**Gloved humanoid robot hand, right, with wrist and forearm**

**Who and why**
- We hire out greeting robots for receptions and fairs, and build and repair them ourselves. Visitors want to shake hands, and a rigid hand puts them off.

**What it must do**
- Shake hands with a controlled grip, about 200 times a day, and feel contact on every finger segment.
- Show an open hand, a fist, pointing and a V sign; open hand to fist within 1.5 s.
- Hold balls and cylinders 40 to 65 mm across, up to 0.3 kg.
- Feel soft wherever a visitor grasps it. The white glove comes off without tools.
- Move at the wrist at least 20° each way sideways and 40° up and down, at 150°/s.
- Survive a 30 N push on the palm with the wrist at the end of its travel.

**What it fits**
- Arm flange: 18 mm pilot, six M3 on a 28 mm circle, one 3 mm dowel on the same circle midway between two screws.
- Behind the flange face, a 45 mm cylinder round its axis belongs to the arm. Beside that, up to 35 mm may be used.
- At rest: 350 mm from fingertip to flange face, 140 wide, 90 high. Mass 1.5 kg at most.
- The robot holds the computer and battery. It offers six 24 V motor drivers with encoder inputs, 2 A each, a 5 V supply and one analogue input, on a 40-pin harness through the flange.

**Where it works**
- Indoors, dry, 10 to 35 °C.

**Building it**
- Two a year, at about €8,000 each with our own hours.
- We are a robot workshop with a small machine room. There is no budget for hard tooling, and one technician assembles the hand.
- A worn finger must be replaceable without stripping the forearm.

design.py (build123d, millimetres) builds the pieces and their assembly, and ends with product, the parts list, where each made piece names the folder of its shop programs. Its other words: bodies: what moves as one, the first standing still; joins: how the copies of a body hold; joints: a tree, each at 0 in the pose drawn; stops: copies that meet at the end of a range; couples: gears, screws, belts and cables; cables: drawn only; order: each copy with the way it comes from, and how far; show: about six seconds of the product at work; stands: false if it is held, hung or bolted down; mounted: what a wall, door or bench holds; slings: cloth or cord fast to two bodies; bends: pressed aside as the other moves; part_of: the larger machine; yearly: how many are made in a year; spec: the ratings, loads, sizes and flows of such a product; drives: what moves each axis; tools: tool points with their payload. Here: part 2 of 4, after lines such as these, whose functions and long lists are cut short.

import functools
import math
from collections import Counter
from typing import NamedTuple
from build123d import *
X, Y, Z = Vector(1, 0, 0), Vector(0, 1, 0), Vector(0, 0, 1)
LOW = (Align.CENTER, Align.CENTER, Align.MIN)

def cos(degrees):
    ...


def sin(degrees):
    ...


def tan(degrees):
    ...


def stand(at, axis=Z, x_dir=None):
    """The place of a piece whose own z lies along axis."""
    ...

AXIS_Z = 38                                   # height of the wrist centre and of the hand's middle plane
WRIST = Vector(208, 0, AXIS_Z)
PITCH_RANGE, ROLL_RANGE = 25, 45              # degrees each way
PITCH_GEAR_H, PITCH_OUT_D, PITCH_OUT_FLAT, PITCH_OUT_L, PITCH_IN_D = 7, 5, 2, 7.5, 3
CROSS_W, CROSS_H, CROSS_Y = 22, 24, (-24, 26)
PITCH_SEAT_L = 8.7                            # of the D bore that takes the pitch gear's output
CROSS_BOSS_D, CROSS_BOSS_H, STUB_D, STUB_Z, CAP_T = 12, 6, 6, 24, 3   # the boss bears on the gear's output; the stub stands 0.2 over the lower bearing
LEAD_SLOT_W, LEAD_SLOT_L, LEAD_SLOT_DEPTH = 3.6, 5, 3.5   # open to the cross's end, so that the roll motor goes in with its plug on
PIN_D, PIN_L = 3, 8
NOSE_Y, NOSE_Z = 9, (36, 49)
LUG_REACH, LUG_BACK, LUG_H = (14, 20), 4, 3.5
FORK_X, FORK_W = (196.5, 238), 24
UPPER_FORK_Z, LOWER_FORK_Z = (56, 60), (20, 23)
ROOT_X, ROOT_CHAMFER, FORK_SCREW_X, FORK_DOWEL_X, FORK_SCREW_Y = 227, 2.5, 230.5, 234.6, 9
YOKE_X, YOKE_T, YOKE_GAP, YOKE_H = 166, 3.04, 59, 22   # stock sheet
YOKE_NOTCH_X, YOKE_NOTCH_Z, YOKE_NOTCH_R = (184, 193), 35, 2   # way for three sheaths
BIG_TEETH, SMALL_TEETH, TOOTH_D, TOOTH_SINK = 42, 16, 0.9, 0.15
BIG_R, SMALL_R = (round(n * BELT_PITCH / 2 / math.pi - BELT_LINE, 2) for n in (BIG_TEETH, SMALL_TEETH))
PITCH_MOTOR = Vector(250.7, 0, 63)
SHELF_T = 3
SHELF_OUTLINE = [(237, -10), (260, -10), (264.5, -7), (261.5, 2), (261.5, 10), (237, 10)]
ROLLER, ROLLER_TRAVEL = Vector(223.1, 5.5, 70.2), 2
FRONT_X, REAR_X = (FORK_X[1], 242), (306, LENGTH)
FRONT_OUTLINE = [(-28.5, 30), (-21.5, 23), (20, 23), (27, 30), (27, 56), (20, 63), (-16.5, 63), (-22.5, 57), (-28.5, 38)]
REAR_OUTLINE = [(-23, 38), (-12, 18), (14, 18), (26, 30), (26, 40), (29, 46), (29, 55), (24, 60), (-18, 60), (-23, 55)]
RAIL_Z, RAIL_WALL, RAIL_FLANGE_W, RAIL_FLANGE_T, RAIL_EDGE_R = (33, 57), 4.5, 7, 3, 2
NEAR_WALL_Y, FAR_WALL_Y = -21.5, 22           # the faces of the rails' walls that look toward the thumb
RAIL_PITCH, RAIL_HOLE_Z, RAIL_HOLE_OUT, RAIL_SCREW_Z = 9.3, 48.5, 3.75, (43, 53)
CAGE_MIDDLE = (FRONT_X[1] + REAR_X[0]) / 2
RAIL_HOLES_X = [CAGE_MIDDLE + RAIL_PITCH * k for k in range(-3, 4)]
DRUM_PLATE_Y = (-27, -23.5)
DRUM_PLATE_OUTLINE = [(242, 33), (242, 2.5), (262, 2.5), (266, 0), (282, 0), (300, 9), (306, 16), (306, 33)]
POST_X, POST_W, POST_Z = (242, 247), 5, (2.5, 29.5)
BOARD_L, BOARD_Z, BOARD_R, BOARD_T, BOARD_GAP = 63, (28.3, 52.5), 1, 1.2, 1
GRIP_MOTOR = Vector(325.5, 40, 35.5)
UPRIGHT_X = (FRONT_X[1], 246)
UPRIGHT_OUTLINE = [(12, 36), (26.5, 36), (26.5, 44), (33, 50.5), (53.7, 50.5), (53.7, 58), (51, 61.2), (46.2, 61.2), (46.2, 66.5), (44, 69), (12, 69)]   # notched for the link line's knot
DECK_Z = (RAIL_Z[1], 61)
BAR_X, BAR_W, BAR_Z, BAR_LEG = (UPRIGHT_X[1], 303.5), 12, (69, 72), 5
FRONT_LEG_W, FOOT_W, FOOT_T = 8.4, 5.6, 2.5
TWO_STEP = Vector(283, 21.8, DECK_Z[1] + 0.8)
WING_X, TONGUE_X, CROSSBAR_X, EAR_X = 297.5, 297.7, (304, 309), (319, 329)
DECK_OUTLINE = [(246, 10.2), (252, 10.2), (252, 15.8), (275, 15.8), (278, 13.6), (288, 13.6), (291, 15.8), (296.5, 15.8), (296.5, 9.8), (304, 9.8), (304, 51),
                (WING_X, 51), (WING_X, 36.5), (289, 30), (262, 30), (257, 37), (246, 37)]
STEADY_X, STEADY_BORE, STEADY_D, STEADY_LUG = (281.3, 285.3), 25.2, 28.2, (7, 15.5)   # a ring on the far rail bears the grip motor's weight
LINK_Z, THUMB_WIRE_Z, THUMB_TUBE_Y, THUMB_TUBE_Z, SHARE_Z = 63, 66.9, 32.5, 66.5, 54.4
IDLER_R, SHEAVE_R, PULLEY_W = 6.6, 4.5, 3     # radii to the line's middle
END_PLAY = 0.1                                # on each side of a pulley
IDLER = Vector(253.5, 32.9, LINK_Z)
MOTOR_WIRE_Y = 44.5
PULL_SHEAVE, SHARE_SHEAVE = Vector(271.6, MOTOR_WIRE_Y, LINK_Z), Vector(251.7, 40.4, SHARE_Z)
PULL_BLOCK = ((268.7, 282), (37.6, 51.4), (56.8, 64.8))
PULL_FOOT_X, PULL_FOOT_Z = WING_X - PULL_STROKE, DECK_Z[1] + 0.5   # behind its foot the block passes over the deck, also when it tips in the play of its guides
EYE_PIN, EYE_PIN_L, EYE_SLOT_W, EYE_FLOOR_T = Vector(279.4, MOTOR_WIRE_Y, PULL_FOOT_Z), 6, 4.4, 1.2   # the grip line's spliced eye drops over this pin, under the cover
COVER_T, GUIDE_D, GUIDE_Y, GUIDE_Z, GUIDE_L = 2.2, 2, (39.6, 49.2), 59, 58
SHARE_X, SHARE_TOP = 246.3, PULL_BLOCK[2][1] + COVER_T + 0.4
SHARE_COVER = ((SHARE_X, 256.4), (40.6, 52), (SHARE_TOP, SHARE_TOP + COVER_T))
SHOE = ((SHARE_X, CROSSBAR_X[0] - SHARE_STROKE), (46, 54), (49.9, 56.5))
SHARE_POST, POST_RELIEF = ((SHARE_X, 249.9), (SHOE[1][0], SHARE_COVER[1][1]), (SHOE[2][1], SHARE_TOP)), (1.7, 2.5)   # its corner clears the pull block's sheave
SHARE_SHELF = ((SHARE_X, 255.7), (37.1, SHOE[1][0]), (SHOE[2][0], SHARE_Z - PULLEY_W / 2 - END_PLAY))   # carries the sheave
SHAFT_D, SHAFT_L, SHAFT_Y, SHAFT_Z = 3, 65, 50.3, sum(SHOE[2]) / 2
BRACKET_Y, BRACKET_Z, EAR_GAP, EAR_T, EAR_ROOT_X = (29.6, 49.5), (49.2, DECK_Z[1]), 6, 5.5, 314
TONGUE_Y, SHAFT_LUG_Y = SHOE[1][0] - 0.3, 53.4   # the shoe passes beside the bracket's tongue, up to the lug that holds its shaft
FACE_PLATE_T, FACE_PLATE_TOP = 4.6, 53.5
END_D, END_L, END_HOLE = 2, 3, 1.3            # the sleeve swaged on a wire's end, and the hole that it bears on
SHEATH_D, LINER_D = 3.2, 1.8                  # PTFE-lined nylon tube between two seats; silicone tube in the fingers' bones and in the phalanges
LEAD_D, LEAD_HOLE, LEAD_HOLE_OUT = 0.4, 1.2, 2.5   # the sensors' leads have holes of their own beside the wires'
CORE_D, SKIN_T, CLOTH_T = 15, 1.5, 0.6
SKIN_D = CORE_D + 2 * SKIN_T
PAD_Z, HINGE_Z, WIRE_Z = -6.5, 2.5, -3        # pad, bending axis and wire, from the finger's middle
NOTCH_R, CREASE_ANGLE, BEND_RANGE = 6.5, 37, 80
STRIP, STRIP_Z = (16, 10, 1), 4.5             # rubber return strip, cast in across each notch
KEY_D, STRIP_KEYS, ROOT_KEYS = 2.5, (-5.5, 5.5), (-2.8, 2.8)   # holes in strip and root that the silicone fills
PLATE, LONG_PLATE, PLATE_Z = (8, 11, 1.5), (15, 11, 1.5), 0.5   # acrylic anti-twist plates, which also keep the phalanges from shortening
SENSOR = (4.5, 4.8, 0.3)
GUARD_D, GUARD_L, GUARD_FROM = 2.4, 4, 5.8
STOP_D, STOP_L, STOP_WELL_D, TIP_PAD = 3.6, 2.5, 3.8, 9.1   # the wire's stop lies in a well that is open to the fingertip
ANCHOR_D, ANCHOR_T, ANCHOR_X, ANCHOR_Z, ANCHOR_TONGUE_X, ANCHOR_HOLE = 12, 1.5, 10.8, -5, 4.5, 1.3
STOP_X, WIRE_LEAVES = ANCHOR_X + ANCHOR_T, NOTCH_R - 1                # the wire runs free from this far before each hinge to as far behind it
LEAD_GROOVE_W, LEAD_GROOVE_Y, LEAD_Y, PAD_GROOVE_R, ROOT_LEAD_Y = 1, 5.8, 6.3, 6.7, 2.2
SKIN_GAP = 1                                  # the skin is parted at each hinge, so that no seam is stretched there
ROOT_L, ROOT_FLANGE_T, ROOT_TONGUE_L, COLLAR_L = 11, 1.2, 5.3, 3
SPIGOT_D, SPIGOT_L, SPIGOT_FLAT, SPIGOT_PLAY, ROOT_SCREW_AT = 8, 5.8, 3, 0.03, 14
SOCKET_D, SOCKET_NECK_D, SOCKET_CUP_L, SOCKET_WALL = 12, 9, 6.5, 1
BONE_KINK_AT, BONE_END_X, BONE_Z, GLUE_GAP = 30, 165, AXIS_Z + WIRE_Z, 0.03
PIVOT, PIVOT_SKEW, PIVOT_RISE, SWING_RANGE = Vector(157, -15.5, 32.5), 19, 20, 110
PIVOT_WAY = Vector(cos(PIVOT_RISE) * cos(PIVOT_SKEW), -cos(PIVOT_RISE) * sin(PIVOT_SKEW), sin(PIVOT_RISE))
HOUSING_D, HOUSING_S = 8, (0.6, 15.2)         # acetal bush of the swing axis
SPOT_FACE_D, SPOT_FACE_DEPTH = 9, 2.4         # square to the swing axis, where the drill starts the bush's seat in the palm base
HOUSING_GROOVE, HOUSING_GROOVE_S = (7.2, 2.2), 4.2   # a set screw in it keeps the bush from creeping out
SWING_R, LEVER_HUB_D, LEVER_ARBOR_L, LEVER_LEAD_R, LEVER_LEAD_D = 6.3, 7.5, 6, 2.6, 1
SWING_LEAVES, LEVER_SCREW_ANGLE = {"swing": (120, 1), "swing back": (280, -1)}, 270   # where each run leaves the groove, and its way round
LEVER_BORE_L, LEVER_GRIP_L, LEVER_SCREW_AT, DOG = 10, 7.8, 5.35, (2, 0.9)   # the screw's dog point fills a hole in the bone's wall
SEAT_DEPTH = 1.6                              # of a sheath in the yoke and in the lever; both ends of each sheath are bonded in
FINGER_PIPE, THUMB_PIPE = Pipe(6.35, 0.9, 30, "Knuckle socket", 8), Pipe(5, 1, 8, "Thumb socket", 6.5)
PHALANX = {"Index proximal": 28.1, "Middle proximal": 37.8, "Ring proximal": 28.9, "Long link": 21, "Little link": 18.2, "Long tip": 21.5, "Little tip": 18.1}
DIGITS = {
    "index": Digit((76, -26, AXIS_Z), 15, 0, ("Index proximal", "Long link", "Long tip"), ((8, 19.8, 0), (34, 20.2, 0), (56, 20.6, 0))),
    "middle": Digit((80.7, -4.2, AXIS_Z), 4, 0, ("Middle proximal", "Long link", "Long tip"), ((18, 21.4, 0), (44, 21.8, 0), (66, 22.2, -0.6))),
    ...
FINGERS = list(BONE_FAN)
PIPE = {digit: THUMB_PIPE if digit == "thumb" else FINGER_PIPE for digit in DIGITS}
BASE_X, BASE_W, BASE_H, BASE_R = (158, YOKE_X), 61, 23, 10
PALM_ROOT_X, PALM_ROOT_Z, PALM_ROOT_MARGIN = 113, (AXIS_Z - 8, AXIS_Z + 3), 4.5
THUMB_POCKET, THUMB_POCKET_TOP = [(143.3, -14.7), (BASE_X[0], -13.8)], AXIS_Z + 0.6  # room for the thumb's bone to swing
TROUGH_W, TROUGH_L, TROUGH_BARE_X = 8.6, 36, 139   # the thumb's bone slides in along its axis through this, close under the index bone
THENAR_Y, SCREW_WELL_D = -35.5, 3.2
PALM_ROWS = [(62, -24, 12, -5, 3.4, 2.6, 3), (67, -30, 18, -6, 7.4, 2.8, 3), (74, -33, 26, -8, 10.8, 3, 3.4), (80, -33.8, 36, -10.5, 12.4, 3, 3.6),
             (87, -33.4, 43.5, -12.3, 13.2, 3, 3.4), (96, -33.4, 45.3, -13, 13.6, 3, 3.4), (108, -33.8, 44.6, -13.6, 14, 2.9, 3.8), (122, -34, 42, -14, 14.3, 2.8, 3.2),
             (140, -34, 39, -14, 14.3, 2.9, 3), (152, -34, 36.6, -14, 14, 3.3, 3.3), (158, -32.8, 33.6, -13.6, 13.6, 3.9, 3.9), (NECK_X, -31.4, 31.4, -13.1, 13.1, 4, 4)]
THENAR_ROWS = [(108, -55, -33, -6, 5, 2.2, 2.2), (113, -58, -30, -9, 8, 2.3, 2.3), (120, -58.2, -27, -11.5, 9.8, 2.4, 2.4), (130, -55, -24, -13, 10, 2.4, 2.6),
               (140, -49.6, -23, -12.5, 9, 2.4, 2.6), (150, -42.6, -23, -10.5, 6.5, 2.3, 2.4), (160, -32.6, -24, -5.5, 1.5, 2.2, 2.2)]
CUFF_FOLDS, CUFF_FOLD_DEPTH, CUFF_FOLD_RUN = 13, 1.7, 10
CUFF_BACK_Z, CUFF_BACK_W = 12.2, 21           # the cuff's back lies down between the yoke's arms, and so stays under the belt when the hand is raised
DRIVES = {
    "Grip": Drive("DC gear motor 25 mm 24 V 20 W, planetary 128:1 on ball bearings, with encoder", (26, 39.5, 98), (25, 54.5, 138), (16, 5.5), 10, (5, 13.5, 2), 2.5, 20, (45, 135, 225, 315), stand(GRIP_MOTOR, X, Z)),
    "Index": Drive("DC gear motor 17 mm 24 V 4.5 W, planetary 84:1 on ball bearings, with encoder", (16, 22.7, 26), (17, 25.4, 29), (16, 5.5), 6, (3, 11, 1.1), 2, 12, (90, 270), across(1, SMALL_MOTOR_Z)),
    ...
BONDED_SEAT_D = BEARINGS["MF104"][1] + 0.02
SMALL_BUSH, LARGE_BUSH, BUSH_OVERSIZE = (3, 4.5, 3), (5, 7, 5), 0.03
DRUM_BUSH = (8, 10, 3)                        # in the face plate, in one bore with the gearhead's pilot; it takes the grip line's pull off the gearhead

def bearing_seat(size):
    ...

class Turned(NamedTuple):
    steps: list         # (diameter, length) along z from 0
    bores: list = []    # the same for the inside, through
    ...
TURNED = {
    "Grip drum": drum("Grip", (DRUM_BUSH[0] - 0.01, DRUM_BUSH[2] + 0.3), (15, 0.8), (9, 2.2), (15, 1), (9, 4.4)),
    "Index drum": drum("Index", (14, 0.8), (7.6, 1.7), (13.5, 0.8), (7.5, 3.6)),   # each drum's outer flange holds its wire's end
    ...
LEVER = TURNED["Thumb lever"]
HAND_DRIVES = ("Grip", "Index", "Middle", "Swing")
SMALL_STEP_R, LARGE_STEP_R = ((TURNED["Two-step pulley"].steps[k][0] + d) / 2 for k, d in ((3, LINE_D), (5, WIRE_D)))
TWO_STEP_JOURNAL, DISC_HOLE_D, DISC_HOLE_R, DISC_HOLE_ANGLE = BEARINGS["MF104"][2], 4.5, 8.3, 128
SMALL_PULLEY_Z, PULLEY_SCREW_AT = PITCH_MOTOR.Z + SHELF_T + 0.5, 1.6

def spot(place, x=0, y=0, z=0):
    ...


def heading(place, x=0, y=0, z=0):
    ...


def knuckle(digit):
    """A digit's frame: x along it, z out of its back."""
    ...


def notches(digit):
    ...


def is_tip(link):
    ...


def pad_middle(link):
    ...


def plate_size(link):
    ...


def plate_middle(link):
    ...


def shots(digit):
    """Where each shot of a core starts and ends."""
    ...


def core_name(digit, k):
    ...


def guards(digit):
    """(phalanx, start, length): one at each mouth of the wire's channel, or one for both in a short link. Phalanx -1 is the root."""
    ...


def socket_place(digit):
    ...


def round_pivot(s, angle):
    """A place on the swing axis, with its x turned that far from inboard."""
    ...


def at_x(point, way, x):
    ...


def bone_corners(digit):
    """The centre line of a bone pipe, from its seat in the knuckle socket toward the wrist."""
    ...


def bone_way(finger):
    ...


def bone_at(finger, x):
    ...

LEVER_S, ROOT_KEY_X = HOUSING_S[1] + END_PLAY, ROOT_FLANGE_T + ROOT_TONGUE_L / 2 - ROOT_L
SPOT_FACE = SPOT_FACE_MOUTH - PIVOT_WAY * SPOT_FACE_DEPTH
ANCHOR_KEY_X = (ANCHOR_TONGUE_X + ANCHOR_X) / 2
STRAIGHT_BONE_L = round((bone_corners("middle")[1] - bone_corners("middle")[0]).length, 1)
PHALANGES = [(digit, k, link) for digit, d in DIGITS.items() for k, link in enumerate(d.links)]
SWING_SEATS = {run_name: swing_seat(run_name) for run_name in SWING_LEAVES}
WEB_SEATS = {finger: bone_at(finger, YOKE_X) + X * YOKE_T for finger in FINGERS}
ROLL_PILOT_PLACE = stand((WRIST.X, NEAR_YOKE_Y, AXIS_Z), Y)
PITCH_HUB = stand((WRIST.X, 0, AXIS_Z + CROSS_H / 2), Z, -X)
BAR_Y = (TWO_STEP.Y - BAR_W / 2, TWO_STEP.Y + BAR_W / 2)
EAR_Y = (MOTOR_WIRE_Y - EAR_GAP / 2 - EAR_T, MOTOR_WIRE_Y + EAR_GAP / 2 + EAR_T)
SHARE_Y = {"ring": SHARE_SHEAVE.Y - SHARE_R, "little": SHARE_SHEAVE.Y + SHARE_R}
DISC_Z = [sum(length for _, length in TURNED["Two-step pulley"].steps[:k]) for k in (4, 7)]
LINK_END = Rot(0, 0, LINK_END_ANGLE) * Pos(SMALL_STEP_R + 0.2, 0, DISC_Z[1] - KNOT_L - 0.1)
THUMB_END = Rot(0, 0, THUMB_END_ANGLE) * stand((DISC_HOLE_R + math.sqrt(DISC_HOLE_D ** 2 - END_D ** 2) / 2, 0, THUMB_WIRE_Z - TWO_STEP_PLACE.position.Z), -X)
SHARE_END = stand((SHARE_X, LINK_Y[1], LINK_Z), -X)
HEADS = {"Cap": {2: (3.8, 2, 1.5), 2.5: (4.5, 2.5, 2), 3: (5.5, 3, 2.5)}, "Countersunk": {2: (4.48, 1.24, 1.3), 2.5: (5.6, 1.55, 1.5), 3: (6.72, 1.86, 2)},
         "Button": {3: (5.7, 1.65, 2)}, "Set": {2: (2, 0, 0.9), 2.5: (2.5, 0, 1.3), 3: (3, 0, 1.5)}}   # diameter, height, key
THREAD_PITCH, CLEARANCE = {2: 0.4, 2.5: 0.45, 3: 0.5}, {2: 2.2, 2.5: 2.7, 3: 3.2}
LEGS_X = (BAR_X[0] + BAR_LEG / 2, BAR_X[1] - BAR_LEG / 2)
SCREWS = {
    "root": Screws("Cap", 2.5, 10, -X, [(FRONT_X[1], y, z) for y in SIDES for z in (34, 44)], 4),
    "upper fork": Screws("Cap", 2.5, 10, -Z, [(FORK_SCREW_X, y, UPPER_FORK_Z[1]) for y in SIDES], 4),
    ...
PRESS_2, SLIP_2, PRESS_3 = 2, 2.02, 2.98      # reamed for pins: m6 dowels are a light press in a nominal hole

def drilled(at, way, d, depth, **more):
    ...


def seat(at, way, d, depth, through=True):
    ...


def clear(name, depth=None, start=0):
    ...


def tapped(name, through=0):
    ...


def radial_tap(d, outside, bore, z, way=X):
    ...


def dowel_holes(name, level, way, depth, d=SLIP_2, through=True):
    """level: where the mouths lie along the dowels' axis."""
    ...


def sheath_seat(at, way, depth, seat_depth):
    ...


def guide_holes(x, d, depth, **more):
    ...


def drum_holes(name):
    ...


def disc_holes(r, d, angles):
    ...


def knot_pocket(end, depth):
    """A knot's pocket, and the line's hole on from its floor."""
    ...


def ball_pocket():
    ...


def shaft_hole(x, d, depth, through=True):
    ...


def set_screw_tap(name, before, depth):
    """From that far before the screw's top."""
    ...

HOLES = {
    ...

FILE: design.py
    "Yoke": clear("roll flange") + clear("palm") + [hole for at, way in SWING_SEATS.values() for hole in sheath_seat(at, -way, 4, SEAT_DEPTH)]
    + [seat((WRIST.X, YOKE_GAP / 2 + YOKE_T, AXIS_Z), -Y, bearing_seat("MF104"), YOKE_T), drilled(spot(ROLL_PILOT_PLACE, z=YOKE_T), -Y, PIN_D, YOKE_T, kind="ream"),
       drilled(at_x(PIVOT, PIVOT_WAY, YOKE_X), PIVOT_WAY, HOUSING_D + 1, 6)]
    + [hole for at in WEB_SEATS.values() for hole in (*sheath_seat(at, -X, YOKE_T, SEAT_DEPTH), drilled(at - Z * LEAD_HOLE_OUT, -X, LEAD_HOLE, YOKE_T))],
    "Palm base": tapped("palm", BASE_X[1] - BASE_X[0]) + [drilled(bone_at(f, BASE_X[1]), -bone_way(f), FINGER_PIPE.d + GLUE_GAP, 9, kind="ream") for f in FINGERS]
    + [drilled(SPOT_FACE, -PIVOT_WAY, HOUSING_D, 8.9, kind="ream"), set_screw_tap("housing", 0.6, 4.5)],
    "Thumb bone": [drilled(SCREWS["lever"].spots[0] + SCREWS["lever"].way * (SCREWS["lever"].length - DOG[1]), SCREWS["lever"].way, DOG[0], THUMB_PIPE.wall + 0.4)],
    "Thumb lever": [sheath_seat(Z * LEVER.length, -Z, 0, SEAT_DEPTH)[0], drilled((0, LEVER_LEAD_R, LEVER.length), -Z, LEVER_LEAD_D, LEVER.length - LEVER_BORE_L + 1.2, through=False),
                    ball_pocket(), radial_tap(3, LEVER.steps[1][0], THUMB_PIPE.d, LEVER_SCREW_AT, X.rotate(Axis.Z, LEVER_SCREW_ANGLE))],
    "Finger root": [drilled((-ROOT_L - SPIGOT_L, y, WIRE_Z), X, d, SPIGOT_L + ROOT_FLANGE_T) for y, d in ((0, LINER_D), (ROOT_LEAD_Y, LEAD_HOLE))]
    + [drilled((ROOT_KEY_X, y, PLATE_Z + PLATE[2]), -Z, KEY_D, PLATE[2]) for y in ROOT_KEYS],
    "Tip anchor": [drilled((STOP_X, 0, WIRE_Z), -X, ANCHOR_HOLE, ANCHOR_T), *[drilled((ANCHOR_KEY_X, y, PLATE_Z + PLATE[2]), -Z, KEY_D, PLATE[2]) for y in ROOT_KEYS]],
    "Upright": clear("far rail front", 4, 4) + clear("bar front") + guide_holes(UPRIGHT_X[0], GUIDE_D + 0.05, 4, sink=2.8) + [shaft_hole(UPRIGHT_X[0], SHAFT_D + 0.02, 4)]
    + dowel_holes("upright", UPRIGHT_X[0], X, 4) + [h for y in SHARE_Y.values() for h in sheath_seat((UPRIGHT_X[0], y, SHARE_Z), X, 4, 2)]
    + sheath_seat((UPRIGHT_X[0], THUMB_TUBE_Y, THUMB_TUBE_Z), X, 4, 2)
    + [drilled((sum(UPRIGHT_X) / 2, y, BAR_Z[0]), -Z, 1.2, 2.5, through=False) for y in (37.5, 42)],
    "Deck": clear("deck") + clear("bracket") + clear("bracket flush") + tapped("bar foot", 4) + dowel_holes("bracket", DECK_Z[1], -Z, 4)
    + [seat((TWO_STEP.X, TWO_STEP.Y, DECK_Z[1]), -Z, BONDED_SEAT_D, 4), drilled(IDLER - Z * (PULLEY_W / 2 + END_PLAY), -Z, PRESS_3, 4.4, kind="ream")]
    + dowel_holes("deck", DECK_Z[1], -Z, 4) + dowel_holes("bar", DECK_Z[1], -Z, 4, PRESS_2)
    + guide_holes(WING_X, GUIDE_D + 0.05, UPRIGHT_X[0] + GUIDE_L - WING_X, through=False, sink=2.6),
    "Pulley bar": tapped("bar front", BAR_LEG) + clear("bar foot") + dowel_holes("bar", DECK_Z[1], Z, 4.1, through=False) + [seat((TWO_STEP.X, TWO_STEP.Y, BAR_Z[1]), -Z, bearing_seat("MF84"), 3)]
    + [drilled((TWO_STEP.X + RAIL_PITCH * k, TWO_STEP.Y, BAR_Z[1]), -Z, 2.5, 3) for k in (-3, -2, -1, 1)],
    "Rear bracket": tapped("bracket", DECK_Z[0] - BRACKET_Z[0]) + tapped("bracket flush", DECK_Z[0] - BRACKET_Z[0]) + clear("rear pulley") + tapped("face plate")
    + [h._replace(sink=HEADS["Countersunk"][2.5][0]) for h in tapped("shell top")] + [drilled((309.8, 38.6, DECK_Z[1]), -Z, 1.2, 2.5, through=False)]
    + dowel_holes("bracket", DECK_Z[0], -Z, 4, PRESS_2, False) + [shaft_hole(CROSSBAR_X[0], SHAFT_D + 0.02, UPRIGHT_X[0] + SHAFT_L - CROSSBAR_X[0] + 0.2, False)],
    "Face plate": clear("face plate") + clear("Grip motor") + [seat(GRIP_MOTOR + X * FACE_PLATE_T, -X, DRUM_BUSH[1], FACE_PLATE_T)],
    "Pull block": tapped("pull cover", PULL_BLOCK[2][1] - PULL_FOOT_Z) + guide_holes(PULL_BLOCK[0][0], GUIDE_D + 0.1, PULL_FOOT_X - PULL_BLOCK[0][0])
    + [drilled((PULL_SHEAVE.X, PULL_SHEAVE.Y, LINK_Z - PULLEY_W / 2 - END_PLAY), -Z, PRESS_3, 4.6, kind="ream"), drilled(EYE_PIN + Z * EYE_FLOOR_T, -Z, PRESS_2, EYE_FLOOR_T, kind="ream")],
    "Pull cover": clear("pull cover") + [drilled((PULL_SHEAVE.X, PULL_SHEAVE.Y, PULL_BLOCK[2][1] + COVER_T), -Z, 3.02, COVER_T, kind="ream"),
                                         drilled((EYE_PIN.X, EYE_PIN.Y, PULL_BLOCK[2][1] + COVER_T), -Z, SLIP_2, COVER_T, kind="ream")],
    "Share block": guide_holes(SHARE_X, GUIDE_D + 0.2, SHARE_POST[0][1] - SHARE_X)[1:] + [drilled(SHARE_END.position, X, END_HOLE, SHARE_POST[0][1] - SHARE_X)]
    + tapped("share cover") + [shaft_hole(SHARE_X, SMALL_BUSH[1], SHOE[0][1] - SHARE_X),
       drilled((SHARE_SHEAVE.X, SHARE_SHEAVE.Y, SHARE_SHELF[2][1]), -Z, PRESS_3, SHARE_SHELF[2][1] - SHARE_SHELF[2][0], kind="ream")],
    "Share cover": clear("share cover"),
    **{pipe.socket: [radial_tap(2.5, SOCKET_D, SPIGOT_D, ROOT_SCREW_AT - ROOT_L)] for pipe in (FINGER_PIPE, THUMB_PIPE)},
    "Belt pulley": [radial_tap(2, TURNED["Belt pulley"].steps[0][0], PITCH_IN_D, PULLEY_SCREW_AT)],
    "Two-step pulley": disc_holes(DISC_HOLE_R, DISC_HOLE_D, range(DISC_HOLE_ANGLE, DISC_HOLE_ANGLE + 360, 90)) + disc_holes(LARGE_STEP_R - 0.2, 1.2, (DISC_HOLE_ANGLE, DISC_HOLE_ANGLE + 180))
    + knot_pocket(LINK_END, DISC_Z[1] - DISC_Z[0]) + [drilled(spot(THUMB_END, z=-END_L), heading(THUMB_END, z=1), END_HOLE, END_L)],
    **{name + " drum": drum_holes(name) for name in HAND_DRIVES},
}


# ------------------------------------------------------------------ features
def cut_holes(holes):
    """Cuts a table of holes into the piece that is being built."""
    for hole in holes:
        core_d, core_depth = hole.core
        rod(hole.at - hole.way * hole.lead, hole.way, hole.d, hole.depth + hole.lead, Mode.SUBTRACT)
        with Locations(stand(hole.at, hole.way)):
            if hole.sink:
                Cone(hole.sink / 2, 0, hole.sink / 2, align=LOW, mode=Mode.SUBTRACT)
            if not hole.through and hole.kind != "flat":
                Cylinder(core_d / 2, core_depth, align=LOW, mode=Mode.SUBTRACT)
                with Locations((0, 0, core_depth)):
                    Cone(core_d / 2, 0, core_d / 2 / tan(59), align=LOW, mode=Mode.SUBTRACT)


def block(xs, ys, zs, mode=Mode.ADD):
    with Locations((sum(xs) / 2, sum(ys) / 2, sum(zs) / 2)):
        Box(abs(xs[1] - xs[0]), abs(ys[1] - ys[0]), abs(zs[1] - zs[0]), mode=mode)


def rod(at, way, d, length, mode=Mode.ADD):
    with Locations(stand(at, way)):
        Cylinder(d / 2, length, align=LOW, mode=mode)


def outline(plane, corners, radius=0):
    """A sketch of a polygon with all its corners rounded."""
    with BuildSketch(plane) as sketch:
        Polygon(*corners, align=None)
        if radius:
            fillet(sketch.vertices(), radius)
    return sketch.sketch


def stair(steps):
    """The (radius, z) corners of a row of diameters."""
    corners, z = [], 0
    for d, length in steps:
        corners += [(d / 2, z), (d / 2, z + length)]
        z += length
    return corners


def half_section(turned):
    outside = stair(turned.steps)
    inside = stair(turned.bores) or [(0, 0), (0, outside[-1][1])]
    return outline(Plane.XZ, outside + inside[::-1])


def d_outline(d, flat):
    """The corners of a D bore, with its flat toward x: the flat's ends, then the far side of the arc."""
    half = math.sqrt((d / 2) ** 2 - flat ** 2)
    return (flat, -half), (flat, half), (-d / 2, 0)


def cut_d_bore(place, d, flat, depth):
    start, end, far = d_outline(d, flat)
    with BuildSketch(Plane(place)) as bore:
        with BuildLine():
            Line(start, end)
            ThreePointArc(end, far, start)
        make_face()
    extrude(bore.sketch, amount=depth, mode=Mode.SUBTRACT)


def plan(z):
    return Plane.XY.offset(z)


def side(y):
    """Sketches in x and z, which extrude toward -y."""
    return Plane.XZ.offset(-y)


def prism(sketch, way, amount, mode=Mode.ADD):
    extrude(sketch, amount=amount, dir=way, mode=mode)


# ------------------------------------------------------------------ cage
def make_front_plate(holes=HOLES["Front plate"]):
    with BuildPart() as plate:
        prism(outline(Plane.YZ.offset(FRONT_X[0]), FRONT_OUTLINE, 2), X, FRONT_X[1] - FRONT_X[0])
        cut_holes(holes)
    return plate.part


def make_rear_plate(holes=HOLES["Rear plate"]):
    with BuildPart() as plate:
        prism(outline(Plane.YZ.offset(REAR_X[0]), REAR_OUTLINE, 3), X, REAR_X[1] - REAR_X[0])
        cut_holes(holes)
    return plate.part


def rail(x_from, wall_y, holes, edge_r=0):
    with BuildPart() as angle:
        block((x_from, REAR_X[0]), (wall_y, wall_y + RAIL_WALL), RAIL_Z)
        if edge_r:
            fillet(angle.edges().filter_by(Axis.X).group_by(Axis.Z)[-1].sort_by(Axis.Y)[0], edge_r)
        block((x_from, REAR_X[0]), (wall_y - RAIL_FLANGE_W, wall_y), (RAIL_Z[0], RAIL_Z[0] + RAIL_FLANGE_T))
        cut_holes(holes)
    return angle.part


def make_near_rail(holes=HOLES["Near rail"]):
    return rail(FRONT_X[1], NEAR_WALL_Y, holes, RAIL_EDGE_R)


def make_far_rail(holes=HOLES["Far rail"]):
    return rail(UPRIGHT_X[1], FAR_WALL_Y, holes)


def make_drum_plate(holes=HOLES["Drum plate"]):
    with BuildPart() as plate:
        prism(outline(side(DRUM_PLATE_Y[0]), DRUM_PLATE_OUTLINE), Y, DRUM_PLATE_Y[1] - DRUM_PLATE_Y[0])
        fillet(plate.edges().filter_by(Axis.Y).filter_by_position(Axis.Z, -1, RAIL_Z[0] - 1), 2)
        cut_holes(holes)
    return plate.part


def make_sheath_post(holes=HOLES["Sheath post"]):
    with BuildPart() as post:
        block(POST_X, (DRUM_PLATE_Y[0] - POST_W, DRUM_PLATE_Y[0]), POST_Z)
        cut_holes(holes)
    return post.part


def make_board():
    with BuildPart() as board:
        with BuildSketch():
            with Locations((0, RAIL_HOLE_Z - sum(BOARD_Z) / 2)):
                RectangleRounded(BOARD_L, BOARD_Z[1] - BOARD_Z[0], BOARD_R)
            with Locations(*[(x - CAGE_MIDDLE, 0) for x in RAIL_HOLES_X[::6]]):
                Circle(CLEARANCE[3] / 2, mode=Mode.SUBTRACT)
        extrude(amount=BOARD_T)
    return board.part


# ------------------------------------------------------------------ equaliser
def make_upright(holes=HOLES["Upright"]):
    with BuildPart() as plate:
        prism(outline(Plane.YZ.offset(UPRIGHT_X[0]), UPRIGHT_OUTLINE, 2), X, UPRIGHT_X[1] - UPRIGHT_X[0])
        cut_holes(holes)
    return plate.part


def make_deck(holes=HOLES["Deck"]):
    with BuildPart() as deck:
        prism(outline(plan(DECK_Z[0]), DECK_OUTLINE, 1.7), Z, DECK_Z[1] - DECK_Z[0])
        rod((IDLER.X, IDLER.Y, DECK_Z[1]), Z, 4.3, LINK_Z - PULLEY_W / 2 - END_PLAY - DECK_Z[1])   # keeps the idler off the deck
        cut_holes(holes)
    return deck.part


def make_pulley_bar(holes=HOLES["Pulley bar"]):
    legs, rear = (DECK_Z[1], BAR_Z[0]), (BAR_X[1] - BAR_LEG, BAR_X[1])
    with BuildPart() as bar:
        block(BAR_X, BAR_Y, BAR_Z)
        block((BAR_X[0], BAR_X[0] + BAR_LEG), (BAR_Y[0], BAR_Y[0] + FRONT_LEG_W), legs)
        block(rear, BAR_Y, legs)
        for x in LEGS_X:
            block((x - BAR_LEG / 2, x + BAR_LEG / 2), (BAR_Y[0] - FOOT_W, BAR_Y[0]), (DECK_Z[1], DECK_Z[1] + FOOT_T))
        cut_holes(holes)
    return bar.part


def make_rear_bracket(holes=HOLES["Rear bracket"]):
    waist = (CROSSBAR_X[1] + 3, BRACKET_Y[1] + 1)
    corners = [(TONGUE_X, BRACKET_Y[0]), (CROSSBAR_X[1], BRACKET_Y[0]), (EAR_X[0], EAR_Y[0]), (EAR_X[1], EAR_Y[0]),
               (EAR_X[1], EAR_Y[1]), (EAR_X[0], EAR_Y[1]), waist, (CROSSBAR_X[1], SHAFT_LUG_Y), (CROSSBAR_X[0], SHAFT_LUG_Y), (CROSSBAR_X[0], TONGUE_Y), (TONGUE_X, TONGUE_Y)]
    with BuildPart() as bracket:
        with BuildSketch(plan(BRACKET_Z[0])) as profile:
            Polygon(*corners, align=None)
            fillet([v for v in profile.vertices() if (v.X, v.Y) not in (waist, (CROSSBAR_X[0], TONGUE_Y))], 0.8)
            fillet(profile.vertices().sort_by_distance(waist)[0], 2)
            with Locations((CROSSBAR_X[0] - 1, TONGUE_Y + 1)):                                               # relief, so that the shoe's corner comes up to the lug
                Circle(1.7, mode=Mode.SUBTRACT)
        extrude(amount=BRACKET_Z[1] - BRACKET_Z[0])
        with BuildSketch(plan(BRACKET_Z[0])):
            with Locations((EAR_X[1], MOTOR_WIRE_Y)):
                SlotOverall(2 * (EAR_X[1] - EAR_ROOT_X), EAR_GAP)
        extrude(amount=BRACKET_Z[1] - BRACKET_Z[0], mode=Mode.SUBTRACT)
        block((TONGUE_X, CROSSBAR_X[0]), (BRACKET_Y[0], SHOE[1][1]), DECK_Z, Mode.SUBTRACT)                  # the tongue lies under the deck
        block((GRIP_MOTOR.X, EAR_X[1]), EAR_Y, (BRACKET_Z[0], FACE_PLATE_TOP), Mode.SUBTRACT)                # the face plate bears under the ears
        cut_holes(holes)
    return bracket.part


def make_face_plate(holes=HOLES["Face plate"]):
    radius = DRIVES["Grip"].gearhead[0] / 2
    corners = [(GRIP_MOTOR.Y + radius, GRIP_MOTOR.Z), (EAR_Y[1], FACE_PLATE_TOP), (EAR_Y[0], FACE_PLATE_TOP), (GRIP_MOTOR.Y - radius * cos(30), GRIP_MOTOR.Z + radius * sin(30))]
    with BuildPart() as plate:
        with BuildSketch(Plane.YZ.offset(GRIP_MOTOR.X)):
            with Locations((GRIP_MOTOR.Y, GRIP_MOTOR.Z)):
                Circle(radius)
            Polygon(*corners, align=None)
            with Locations((MOTOR_WIRE_Y, FACE_PLATE_TOP)):
                RectangleRounded(EAR_GAP, 11, 1.7, mode=Mode.SUBTRACT)                                       # clears the rear pulley
        extrude(amount=FACE_PLATE_T)
        cut_holes(holes)
    return plate.part

def make_motor_steady(holes=HOLES["Motor steady"]):
    rail_y, (lug_w, lug_h) = FAR_WALL_Y + RAIL_WALL, STEADY_LUG
    with BuildPart() as ring:
        with BuildSketch(Plane.YZ.offset(STEADY_X[0])) as profile:
            with Locations((GRIP_MOTOR.Y, GRIP_MOTOR.Z)):
                Circle(STEADY_D / 2)
            with Locations((rail_y, RAIL_Z[1] - 1.5)):
                Rectangle(lug_w, lug_h, align=(Align.MIN, Align.MAX))
                Rectangle(RAIL_WALL, 2 * STEADY_D, align=(Align.MAX, Align.MAX), mode=Mode.SUBTRACT)
            fillet(profile.vertices().sort_by_distance((rail_y + lug_w, GRIP_MOTOR.Z + STEADY_D / 2))[0], 2.5)
            with Locations((GRIP_MOTOR.Y, GRIP_MOTOR.Z)):
                Circle(STEADY_BORE / 2, mode=Mode.SUBTRACT)
        extrude(amount=STEADY_X[1] - STEADY_X[0])
        cut_holes(holes)
    return ring.part


def make_pull_block(holes=HOLES["Pull block"]):
    floor, eye_floor, top = LINK_Z - PULLEY_W / 2 - END_PLAY, PULL_FOOT_Z + EYE_FLOOR_T, PULL_BLOCK[2][1]
    with BuildPart() as slider:
        block(*PULL_BLOCK)
        block((PULL_FOOT_X, PULL_BLOCK[0][1]), PULL_BLOCK[1], (PULL_BLOCK[2][0], PULL_FOOT_Z), Mode.SUBTRACT)
        block((PULL_BLOCK[0][0], PULL_SHEAVE.X), PULL_BLOCK[1], (floor, top), Mode.SUBTRACT)
        rod((PULL_SHEAVE.X, PULL_SHEAVE.Y, floor), Z, 2 * SHEAVE_R + 1.8, top - floor, Mode.SUBTRACT)
        block(PULL_BLOCK[0], (EYE_PIN.Y - EYE_SLOT_W / 2, EYE_PIN.Y + EYE_SLOT_W / 2), (eye_floor, top), Mode.SUBTRACT)
        cut_holes(holes)
    return slider.part


def make_pull_cover(holes=HOLES["Pull cover"]):
    with BuildPart() as cover:
        block(*PULL_BLOCK[:2], (PULL_BLOCK[2][1], PULL_BLOCK[2][1] + COVER_T))
        cut_holes(holes)
    return cover.part


def make_share_block(holes=HOLES["Share block"]):
    with BuildPart() as slider:
        block(*SHOE)
        (front, rear), (inner, outer), (foot, top) = SHARE_POST
        prism(outline(plan(foot), [(front, inner), (rear - POST_RELIEF[0], inner), (rear, inner + POST_RELIEF[1]), (rear, outer), (front, outer)]), Z, top - foot)
        block(*SHARE_SHELF)
        fillet(slider.edges().filter_by(Axis.Z).sort_by_distance((SHARE_SHELF[0][1], SHOE[1][0], SHOE[2][0]))[0], 2.5)
        cut_holes(holes)
    return slider.part


def make_share_cover(holes=HOLES["Share cover"]):
    with BuildPart() as cover:
        block(*SHARE_COVER)
        cut_holes(holes)
    return cover.part


def make_guide_rod():
    with BuildPart() as guide:
        Cylinder(GUIDE_D / 2, GUIDE_L, align=LOW)
    return guide.part


def make_turned(name):
    """Drums, pulleys, studs, spacers and bushes: one half section, then the cross holes."""
    turned = TURNED[name]
    with BuildPart() as piece:
        revolve(half_section(turned), Axis.Z)
        for end in (0, -1):
            rims = piece.faces().sort_by(Axis.Z)[end].edges().sort_by(SortBy.RADIUS, reverse=True)
            for rim, size in zip(rims, turned.lead_ins(end)):
                if size:
                    chamfer(piece.edges().sort_by_distance(rim @ 0.5)[0], size)
        if turned.shaft:
            cut_d_bore(Location(), *turned.shaft, turned.length)
        cut_holes(HOLES.get(name, []))
    return piece.part


# ------------------------------------------------------------------ wrist
def make_root_block(holes=HOLES["Root block"]):
    with BuildPart() as root:
        block((ROOT_X, FORK_X[1]), (-FORK_W / 2, FORK_W / 2), (LOWER_FORK_Z[1], UPPER_FORK_Z[0]))
        chamfer(root.edges().filter_by(Axis.Z).group_by(Axis.X)[0], ROOT_CHAMFER)
        flank = [(WRIST.X + (CROSS_W / 2 + y * sin(PITCH_RANGE)) / cos(PITCH_RANGE), y) for y in (NOSE_Y, FORK_W / 2)] + [(ROOT_X + ROOT_CHAMFER, FORK_W / 2)]
        prism(outline(plan(NOSE_Z[0]), flank + [(x, -y) for x, y in flank[::-1]]), Z, NOSE_Z[1] - NOSE_Z[0])
        cut_holes(holes)
    return root.part


def make_upper_fork(holes=HOLES["Upper fork"]):
    with BuildPart() as fork:
        block(FORK_X, (-FORK_W / 2, FORK_W / 2), UPPER_FORK_Z)
        fillet(fork.edges().filter_by(Axis.Z).group_by(Axis.X)[0], 3)
        with BuildSketch(plan(UPPER_FORK_Z[0])):
            with Locations((ROLLER.X, ROLLER.Y)):
                SlotCenterToCenter(ROLLER_TRAVEL, 3.6, rotation=90)                                          # the roller tensions the belt in it
        extrude(amount=UPPER_FORK_Z[1] - UPPER_FORK_Z[0], mode=Mode.SUBTRACT)
        cut_holes(holes)
    return fork.part


def make_lower_fork(holes=HOLES["Lower fork"]):
    with BuildPart() as fork:
        block(FORK_X, (-FORK_W / 2, FORK_W / 2), LOWER_FORK_Z)
        fillet(fork.edges().filter_by(Axis.Z).group_by(Axis.X)[0], FORK_W / 2 - 1)
        cut_holes(holes)
    return fork.part


def make_motor_shelf(holes=HOLES["Motor shelf"]):
    with BuildPart() as shelf:
        prism(outline(plan(PITCH_MOTOR.Z), SHELF_OUTLINE, 0.8), Z, SHELF_T)
        cut_holes(holes)
    return shelf.part


def make_wrist_cross(holes=HOLES["Wrist cross"]):
    top, bottom = AXIS_Z + CROSS_H / 2, AXIS_Z - CROSS_H / 2
    with BuildPart() as cross:
        block((WRIST.X - CROSS_W / 2, WRIST.X + CROSS_W / 2), CROSS_Y, (bottom, top))
        rod((WRIST.X, 0, top), Z, CROSS_BOSS_D, CROSS_BOSS_H)
        rod((WRIST.X, 0, bottom), -Z, STUB_D, bottom - STUB_Z)
        with BuildSketch(plan(bottom)):
            with Locations((WRIST.X, CROSS_Y[1])):
                SlotOverall(2 * LEAD_SLOT_L, LEAD_SLOT_W, rotation=90)
        extrude(amount=LEAD_SLOT_DEPTH, mode=Mode.SUBTRACT)
        cut_holes(holes)
        if holes:
            cut_d_bore(PITCH_HUB * Pos(0, 0, CROSS_BOSS_H), PITCH_OUT_D, PITCH_OUT_FLAT, -PITCH_SEAT_L)
    return cross.part


def make_cross_cap(holes=HOLES["Cross cap"]):
    # A lug's face lies where the edge of the yoke's arm comes at the end of its swing.
    face = [(WRIST.X - reach * cos(ROLL_RANGE) + YOKE_H / 2 * sin(ROLL_RANGE), reach * sin(ROLL_RANGE) + YOKE_H / 2 * cos(ROLL_RANGE)) for reach in LUG_REACH]
    (_, low), (front, high), back = *face, WRIST.X + LUG_BACK
    with BuildPart() as cap:
        with BuildSketch(side(CROSS_Y[1])) as profile:
            half = [(WRIST.X - CROSS_W / 2, CROSS_H / 2), (front, CROSS_H / 2), (front, high), (back, high), (back, CROSS_H / 2), (WRIST.X + CROSS_W / 2, CROSS_H / 2)]
            Polygon(*[(x, AXIS_Z + z) for x, z in half], *[(x, AXIS_Z - z) for x, z in half[::-1]], align=None)
            fillet([v for v in profile.vertices() if abs(v.X - WRIST.X) < CROSS_W / 2 - 1 and abs(v.Y - AXIS_Z) < low], 3.3)
        extrude(amount=CAP_T, dir=Y)
        for way in (1, -1):
            prism(outline(side(CROSS_Y[1] + CAP_T), [(x, AXIS_Z + way * z) for x, z in (*face, (back, high), (back, low))]), Y, LUG_H)
        cut_holes(holes)
    return cap.part


def make_yoke():
    outer, end = YOKE_GAP / 2 + YOKE_T, WRIST.X + YOKE_H / 2
    with BuildPart() as yoke:
        with BuildSketch(plan(AXIS_Z - YOKE_H / 2)):
            with Locations((end, 0)):
                RectangleRounded(2 * (end - YOKE_X), 2 * outer, 2 * YOKE_T)
                RectangleRounded(2 * (end - YOKE_X - YOKE_T), YOKE_GAP, YOKE_T, mode=Mode.SUBTRACT)
        extrude(amount=YOKE_H)
        with BuildSketch(Plane.XZ):
            with Locations((YOKE_X, AXIS_Z)):
                SlotOverall(2 * (end - YOKE_X), YOKE_H)
        extrude(amount=outer, both=True, mode=Mode.INTERSECT)
        with BuildSketch(side(-YOKE_GAP / 2)):
            with Locations((sum(YOKE_NOTCH_X) / 2, YOKE_NOTCH_Z + YOKE_H / 2)):
                RectangleRounded(YOKE_NOTCH_X[1] - YOKE_NOTCH_X[0], YOKE_H, YOKE_NOTCH_R)
        extrude(amount=YOKE_T, mode=Mode.SUBTRACT)
        cut_holes(HOLES["Yoke"])
    return yoke.part


def tooth_gaps(radius, teeth, z, width):
    """The round-bottomed gaps of a 1.5 mm pitch pulley, as one sketch, cut from the piece that is being built."""
    with BuildSketch(plan(z)) as gaps:
        with PolarLocations(radius - TOOTH_SINK, teeth):
            Circle(TOOTH_D / 2)
    extrude(gaps.sketch, amount=width, mode=Mode.SUBTRACT)


def make_belt_pulley():
    (_, hub_l), (_, rim_l) = TURNED["Belt pulley"].steps
    with BuildPart() as pulley:
        add(make_turned("Belt pulley"))
        tooth_gaps(BIG_R, BIG_TEETH, hub_l, rim_l)
    return pulley.part


# ------------------------------------------------------------------ palm
def make_palm_base(holes=HOLES["Palm base"]):
    with BuildPart() as base:
        with BuildSketch(Plane.YZ.offset(BASE_X[0])):
            with Locations((0, AXIS_Z)):
                RectangleRounded(BASE_W, BASE_H, BASE_R)
        extrude(amount=BASE_X[1] - BASE_X[0])
        if holes:
            rod(SPOT_FACE, PIVOT_WAY, SPOT_FACE_D, 2 * SPOT_FACE_DEPTH, Mode.SUBTRACT)
        cut_holes(holes)
    return base.part


@functools.cache
def bone_line(digit):
    corners = bone_corners(digit)
    with BuildLine() as line:
        if len(corners) > 2:
            FilletPolyline(*corners, radius=PIPE[digit].bend_r)
        else:
            Line(*corners)
    return line.wire()


@functools.cache
def make_bone(digit, hollow=True):
    start, following = bone_corners(digit)[:2]
    with BuildPart() as pipe:
        with BuildSketch(Plane(origin=start, z_dir=following - start)):
            Circle(PIPE[digit].d / 2)
            if hollow:
                Circle(PIPE[digit].d / 2 - PIPE[digit].wall, mode=Mode.SUBTRACT)
        sweep(path=bone_line(digit))
        if hollow:
            cut_holes(HOLES.get(digit.capitalize() + " bone", []))
    return pipe.part


def make_straight_bone():
    return make_tube(FINGER_PIPE.d, FINGER_PIPE.d - 2 * FINGER_PIPE.wall, STRAIGHT_BONE_L)


def section(row, middle, wall=0, folds=0, sag=0):
    """A closed outline across x. Fullness 2 is an ellipse and 5 nearly square; folds ripples it by that depth, and the middle of its back sinks by sag."""
    x, y0, y1, z0, z1, above, below = row
    a, b, count, points = (y1 - y0) / 2 - wall, (z1 - z0) / 2 - wall, 84 if folds else 28, []
    for k in range(count):
        t = 270 + 360 * k / count
        n = (above + below) / 2 + (above - below) / 2 * sin(t)
        reach = (abs(cos(t)) ** n + abs(sin(t)) ** n) ** (-1 / n)
        sunk = math.exp(-(((y0 + y1) / 2 + (y1 - y0) / 2 * reach * cos(t)) / CUFF_BACK_W) ** 4) * (sin(t) > 0)
        fold = folds * (1 - 0.7 * sunk) * (0.7 * sin(CUFF_FOLDS * (t - 12 * sin(2 * t)) + 4 * x) + 0.3 * sin(5 * t - 7 * x))
        points.append(Vector(x, (y0 + y1) / 2 + (a * reach + fold) * cos(t), middle + (z0 + z1) / 2 + (b * reach + fold) * sin(t) - sag * sunk))
    return Face(Wire([Edge.make_spline(points, periodic=True, parameters=list(range(count + 1)))]))


def even(rows, count):
    """Rows at even steps, on curves that pass through the given ones without overshooting them."""
    steps = [math.hypot(b[0] - a[0], max(abs(v - u) for u, v in zip(a[1:5], b[1:5]))) for a, b in zip(rows, rows[1:])]
    rates = [[(v - u) / h for u, v in zip(a, b)] for a, b, h in zip(rows, rows[1:], steps)]
    slopes = [rates[0], *([2 * p * q / (p + q) if p * q > 0 else 0 for p, q in zip(a, b)] for a, b in zip(rates, rates[1:])), rates[-1]]
    out = []
    for i in range(count):
        s, k = i * sum(steps) / (count - 1), 0
        while k < len(steps) - 1 and s > steps[k]:
            s, k = s - steps[k], k + 1
        t, h = s / steps[k], steps[k]
        out.append([(1 + 2 * t) * (1 - t) ** 2 * a + t * (1 - t) ** 2 * h * p + t * t * (3 - 2 * t) * b + t * t * (t - 1) * h * q
                    for a, b, p, q in zip(rows[k], rows[k + 1], slopes[k], slopes[k + 1])])
    return out


def lofted(sections):
    with BuildPart() as body:
        loft(sections)
    return body.part


@functools.cache
def palm_body(wall=0):
    return lofted([section(row, AXIS_Z, wall) for row in even(PALM_ROWS, 20)])


@functools.cache
def thenar_body(wall=0):
    return lofted([section(row, AXIS_Z, wall) for row in even(THENAR_ROWS, 12)])


def palm_edge(setback):
    """The palm's front edge in plan, square to each finger: four corners a finger, shared with its neighbours."""
    ends = [spot(knuckle(f), -setback, y, -AXIS_Z) for f in FINGERS for y in (-CORE_D / 2, CORE_D / 2)]
    between = [Vector(ends[0].X, 60), *[(a + b) / 2 for a, b in zip(ends[1::2], ends[2::2])], Vector(ends[-1].X, -60)]
    return {f: [between[k], *ends[2 * k:2 * k + 2], between[k + 1]] for k, f in enumerate(FINGERS)}


def before_palm(setback):
    """The plan of all that lies in front of the palm."""
    edge = list(palm_edge(setback).values())
    return outline(plan(0), [tuple(p)[:2] for p in [edge[0][0], *[p for corners in edge for p in corners[1:3]], edge[-1][3]]] + [(40, -60), (40, 60)])


def before_knuckle(finger):
    """One finger's share of that, parted from its neighbours' along the webs."""
    k, corners = FINGERS.index(finger), palm_edge(ROOT_L - CLOTH_T)[finger]
    webs = [heading(knuckle(finger), x=1) + heading(knuckle(FINGERS[min(max(k + step, 0), len(FINGERS) - 1)]), x=1) for step in (1, -1)]
    return outline(plan(AXIS_Z + HINGE_Z), [tuple(p)[:2] for p in corners + [at_x(corner, web, 50) for corner, web in zip((corners[3], corners[0]), webs)]])


def palm_root_outline():
    little, index = ([bone_at(f, x) for x in (PALM_ROOT_X, BASE_X[0])] for f in ("little", "index"))
    pocket_x = THUMB_POCKET[0][0]
    return [(PALM_ROOT_X, index[0].Y - PALM_ROOT_MARGIN), (pocket_x, bone_at("index", pocket_x).Y - PALM_ROOT_MARGIN), *THUMB_POCKET,
            (BASE_X[0], little[1].Y + PALM_ROOT_MARGIN - 0.5), (PALM_ROOT_X, little[0].Y + PALM_ROOT_MARGIN)]


def cut_trough():
    with BuildSketch(Plane(round_pivot(HOUSING_GROOVE_S, 0))) as trough:
        with Locations((0, TROUGH_W / 2 - BASE_H)):
            SlotOverall(2 * BASE_H, TROUGH_W, rotation=90)
    extrude(trough.sketch, amount=-TROUGH_L - HOUSING_GROOVE_S, mode=Mode.SUBTRACT)
    beside = [(TROUGH_BARE_X, -PALM_ROOT_MARGIN - 1), (BASE_X[0], -PALM_ROOT_MARGIN - 1), (BASE_X[0], TROUGH_W / 2), (TROUGH_BARE_X, TROUGH_W / 2)]
    prism(outline(plan(0), [(x, bone_at("index", x).Y + y) for x, y in beside]), Z, BONE_Z, Mode.SUBTRACT)


@functools.cache
def make_palm_root(cored=True):
    with BuildPart() as root:
        prism(outline(plan(PALM_ROOT_Z[0]), palm_root_outline()), Z, PALM_ROOT_Z[1] - PALM_ROOT_Z[0])
        fillet(root.edges().filter_by(Axis.Z).group_by(Axis.X)[0], 2)
        cut_trough()
        if cored:
            for finger in FINGERS:
                add(make_bone(finger, hollow=False), mode=Mode.SUBTRACT)
    return root.part


@functools.cache
def socket_plug(name):
    with BuildPart() as plug:
        revolve(half_section(Turned(TURNED[name].steps)), Axis.Z)
    return plug.part


def inserts(digit):
    """A digit's socket and pipe, plugged as they stand in a mould."""
    return [socket_place(digit) * socket_plug(PIPE[digit].socket), make_bone(digit, hollow=False)]


def make_palm_gel(cored=True):
    with BuildPart() as palm:
        add(palm_body(CLOTH_T))
        split(bisect_by=Plane.YZ.offset(BASE_X[0]), keep=Keep.BOTTOM)
        prism(before_palm(ROOT_L), Z, 2 * AXIS_Z, Mode.SUBTRACT)
        prism(outline(plan(0), [(THUMB_POCKET[0][0], -45), *THUMB_POCKET, (BASE_X[0], -45)]), Z, THUMB_POCKET_TOP, Mode.SUBTRACT)
        cut_trough()
        for finger in FINGERS:
            rod(spot(socket_place(finger), SOCKET_D / 2 - 1, 0, ROOT_SCREW_AT - ROOT_L), Z, SCREW_WELL_D, AXIS_Z, Mode.SUBTRACT)
        if cored:
            for insert in [make_palm_root(cored=False), *[solid for finger in FINGERS for solid in inserts(finger)]]:
                add(insert, mode=Mode.SUBTRACT)
    return palm.part


def behind_thumb_root(setback):
    k = knuckle("thumb")
    return Plane(origin=spot(k, -setback), z_dir=heading(k, x=-1))


def thenar_well():
    return spot(socket_place("thumb"), SOCKET_D / 2 - 1, 0, ROOT_SCREW_AT - ROOT_L)


def make_thenar_gel(cored=True):
    with BuildPart() as ball:
        add(thenar_body(CLOTH_T))
        split(bisect_by=behind_thumb_root(ROOT_L))
        split(bisect_by=side(THENAR_Y))
        rod(thenar_well(), heading(knuckle("thumb"), z=1), SCREW_WELL_D, 20, Mode.SUBTRACT)
        if cored:
            for insert in inserts("thumb"):
                add(insert, mode=Mode.SUBTRACT)
    return ball.part


# ------------------------------------------------------------------ fingers
def finger_rod(d, link):
    """A round rod of a phalanx's length; a fingertip ends in a ball."""
    straight = PHALANX[link] - (SKIN_D / 2 if is_tip(link) else 0)
    with BuildPart() as body:
        with BuildSketch():
            Rectangle(straight, d / 2, align=Align.MIN)
            if is_tip(link):
                with Locations((straight, 0)):
                    Circle(d / 2, align=Align.CENTER)
                split(bisect_by=Plane.XZ, keep=Keep.BOTTOM)
        revolve(axis=Axis.X)
    return body.part


def joint_ends(link):
    return [0] if is_tip(link) else [0, PHALANX[link]]


def cut_across(x, length, z, height):
    """A slot through the finger from side to side."""
    block((x - length / 2, x + length / 2), (-SKIN_D, SKIN_D), (z, z + height), Mode.SUBTRACT)


def cut_notch(x):
    rod((x, -SKIN_D, -CORE_D / 2), Y, 2 * NOTCH_R, 2 * SKIN_D, Mode.SUBTRACT)


def cut_crease(x):
    spread = SKIN_D * tan(CREASE_ANGLE)
    prism(outline(side(-SKIN_D), [(x, HINGE_Z), (x - spread, HINGE_Z - SKIN_D), (x + spread, HINGE_Z - SKIN_D)]), Y, 2 * SKIN_D, Mode.SUBTRACT)


def cut_stop_well(x):
    rod((x + STOP_X, 0, WIRE_Z), X, STOP_WELL_D, SKIN_D, Mode.SUBTRACT)


def pad_groove(x):
    """The section of the groove that takes a lead round the core's side to its pad."""
    with BuildSketch(Plane.YZ.offset(x - LEAD_GROOVE_W / 2)) as groove:
        Circle(CORE_D / 2)
        Circle(PAD_GROOVE_R, mode=Mode.SUBTRACT)
        with Locations((SENSOR[1] / 2, PAD_Z)):
            Rectangle(CORE_D, HINGE_Z - PAD_Z, align=Align.MIN, mode=Mode.INTERSECT)
    return groove.sketch


@functools.cache
def finger_core(digit, cored=True):
    """A digit's whole core in its own frame. Not cored, it takes in all that is cast into it or lies on it."""
    stations, links = notches(digit), DIGITS[digit].links
    tip, flange = stations[-2], ROOT_FLANGE_T - ROOT_L
    with BuildPart() as core:
        add(Pos(tip, 0, 0) * finger_rod(CORE_D, links[-1]))
        rod((tip, 0, 0), -X, CORE_D, tip + ROOT_L)
        split(bisect_by=plan(PAD_Z))
        rod((-ROOT_L, 0, 0), X, SKIN_D, COLLAR_L)
        slots = [(tip + ANCHOR_KEY_X, PLATE_Z, (ANCHOR_X - ANCHOR_TONGUE_X, *PLATE[1:]))]
        for x, link in zip(stations, links):
            cut_notch(x)
            slots += [(x, STRIP_Z, STRIP)] + [(x + plate_middle(link), PLATE_Z, plate_size(link))] * (not is_tip(link))
        for x, z, (length, width, height) in slots:                                                          # ribs of the mould hold each insert by its edges
            cut_across(x, length, z, height)
            if not cored:
                block((x - length / 2, x + length / 2), (-width / 2, width / 2), (z, z + height))
        for x, link in zip(stations, links):
            prism(pad_groove(x + pad_middle(link)), X, LEAD_GROOVE_W, Mode.SUBTRACT if cored else Mode.ADD)
        if cored:
            add(make_finger_root(), mode=Mode.SUBTRACT)
            add(Pos(tip, 0, 0) * make_tip_anchor(), mode=Mode.SUBTRACT)
            for key in ROOT_KEYS:                                                                            # the silicone fills the holes in tongues and strips
                rod((tip + ANCHOR_KEY_X, key, PLATE_Z), Z, KEY_D, PLATE[2])
            for x, link in zip(stations, links):
                for key in STRIP_KEYS:
                    rod((x + key, 0, STRIP_Z), Z, KEY_D, STRIP[2])
                cut_across(x + pad_middle(link), SENSOR[0], PAD_Z, SENSOR[2])
            half = LEAD_GROOVE_W / 2
            block((flange, tip + TIP_PAD + half), (LEAD_GROOVE_Y, CORE_D), (HINGE_Z - half, HINGE_Z + half), Mode.SUBTRACT)
            block((flange, flange + LEAD_GROOVE_W), (LEAD_GROOVE_Y, CORE_D), (WIRE_Z, HINGE_Z), Mode.SUBTRACT)   # from the root's hole out to that groove
            block((flange, flange + LEAD_GROOVE_W), (ROOT_LEAD_Y, CORE_D), (WIRE_Z - half, WIRE_Z + half), Mode.SUBTRACT)
            rod((-ROOT_L, ROOT_LEAD_Y, WIRE_Z), X, LEAD_HOLE, ROOT_FLANGE_T + LEAD_GROOVE_W, Mode.SUBTRACT)
            rod((-ROOT_L, 0, WIRE_Z), X, LINER_D, ROOT_L + tip + STOP_X, Mode.SUBTRACT)
            for _, x, length in guards(digit):
                rod((x, 0, WIRE_Z), X, GUARD_D, length, Mode.SUBTRACT)
            cut_stop_well(tip)
    return core.part


def from_notch(digit, k):
    """Takes a digit's frame to that of one phalanx."""
    return Pos(-notches(digit)[k], 0, 0)


def make_core(name):
    """One shot of a core, from seam to seam, about its notch."""
    digit, k = next((digit, k) for digit, k, _ in PHALANGES if core_name(digit, k) == name)
    with BuildPart() as core:
        add(from_notch(digit, k) * finger_core(digit))
        block([x - notches(digit)[k] for x in shots(digit)[k]], (-SKIN_D, SKIN_D), (-SKIN_D, SKIN_D), Mode.INTERSECT)
    return core.part


@functools.cache
def make_skin(link):
    """It keys into the slots at the inserts' edges."""
    digit, k = next((digit, k) for digit, k, name in PHALANGES if name == link)
    with BuildPart() as skin:
        add(finger_rod(SKIN_D, link))
        add(from_notch(digit, k) * finger_core(digit, cored=False), mode=Mode.SUBTRACT)
        for x in joint_ends(link):
            cut_notch(x)
            cut_crease(x)
            cut_across(x, SKIN_GAP, -SKIN_D, 2 * SKIN_D)
        if is_tip(link):
            cut_stop_well(0)
    return skin.part


def make_finger_root(holes=HOLES["Finger root"]):
    """A spigot with a flat for the finger's screw, and a pierced tongue that is cast into the core."""
    with BuildPart() as root:
        rod((-ROOT_L, 0, WIRE_Z), -X, SPIGOT_D - SPIGOT_PLAY, SPIGOT_L)
        split(bisect_by=plan(WIRE_Z + SPIGOT_FLAT), keep=Keep.BOTTOM)
        rod((-ROOT_L, 0, 0), X, CORE_D, ROOT_FLANGE_T)
        block((ROOT_KEY_X - ROOT_TONGUE_L / 2, ROOT_KEY_X + ROOT_TONGUE_L / 2), (-PLATE[1] / 2, PLATE[1] / 2), (PLATE_Z, PLATE_Z + PLATE[2]))
        cut_holes(holes)
    return root.part


def make_slip(size):
    """Anti-twist plate or sensor: a plain rectangle."""
    with BuildPart() as slip:
        Box(*size, align=LOW)
    return slip.part


def make_return_strip():
    with BuildPart() as strip:
        Box(*STRIP, align=LOW)
        with Locations(*[(x, 0) for x in STRIP_KEYS]):
            Cylinder(KEY_D / 2, STRIP[2], align=LOW, mode=Mode.SUBTRACT)
    return strip.part


def make_guard(length):
    return make_tube(GUARD_D, LINER_D, length)


def make_tip_anchor(holes=HOLES["Tip anchor"]):
    with BuildPart() as anchor:
        rod((ANCHOR_X, 0, 0), X, ANCHOR_D, ANCHOR_T)
        split(bisect_by=plan(ANCHOR_Z))
        block((ANCHOR_TONGUE_X, ANCHOR_X), (-PLATE[1] / 2, PLATE[1] / 2), (PLATE_Z, PLATE_Z + PLATE[2]))
        cut_holes(holes)
    return anchor.part


def make_tube(d, bore, length):
    with BuildPart() as tube:
        revolve(half_section(Turned([(d, length)], [(bore, length)])), Axis.Z)
    return tube.part


# ------------------------------------------------------------------ glove
# One bought glove, drawn in parts that fold with the joints
@functools.cache
def glove_finger(digit):
    half, tip = SKIN_D / 2 + CLOTH_T, notches(digit)[-1] + CLOTH_T
    stations = [(CLOTH_T - ROOT_L, 2 * half, 0), *DIGITS[digit].glove]
    rows = [(x, shift - width / 2, shift + width / 2, -half, half, 2.1, 2.1) for x, width, shift in stations]
    _, width, shift = stations[-1]
    for angle in (0, 15, 30, 45, 60, 72, 83):
        scale_ = cos(angle) ** 0.85
        rows.append((tip - half + half * sin(angle) / sin(83), shift - width / 2 * scale_, shift + width / 2 * scale_, -half * scale_, half * scale_, 2.1, 2.1))
    return lofted([Rot(-DIGITS[digit].roll, 0, 0) * section(row, 0) for row in even(rows, round((tip + ROOT_L) / 3))])


def knuckle_cloth(digit):
    """Where the back of the hand runs out into a finger, or the ball of the thumb into the thumb."""
    with BuildPart() as cloth:
        if digit == "thumb":
            add(thenar_body())
            split(bisect_by=behind_thumb_root(ROOT_L - CLOTH_T), keep=Keep.BOTTOM)
            add(palm_body(), mode=Mode.SUBTRACT)
        else:
            add(palm_body())
            prism(before_knuckle(digit), Z, AXIS_Z, Mode.INTERSECT)
    return cloth.part
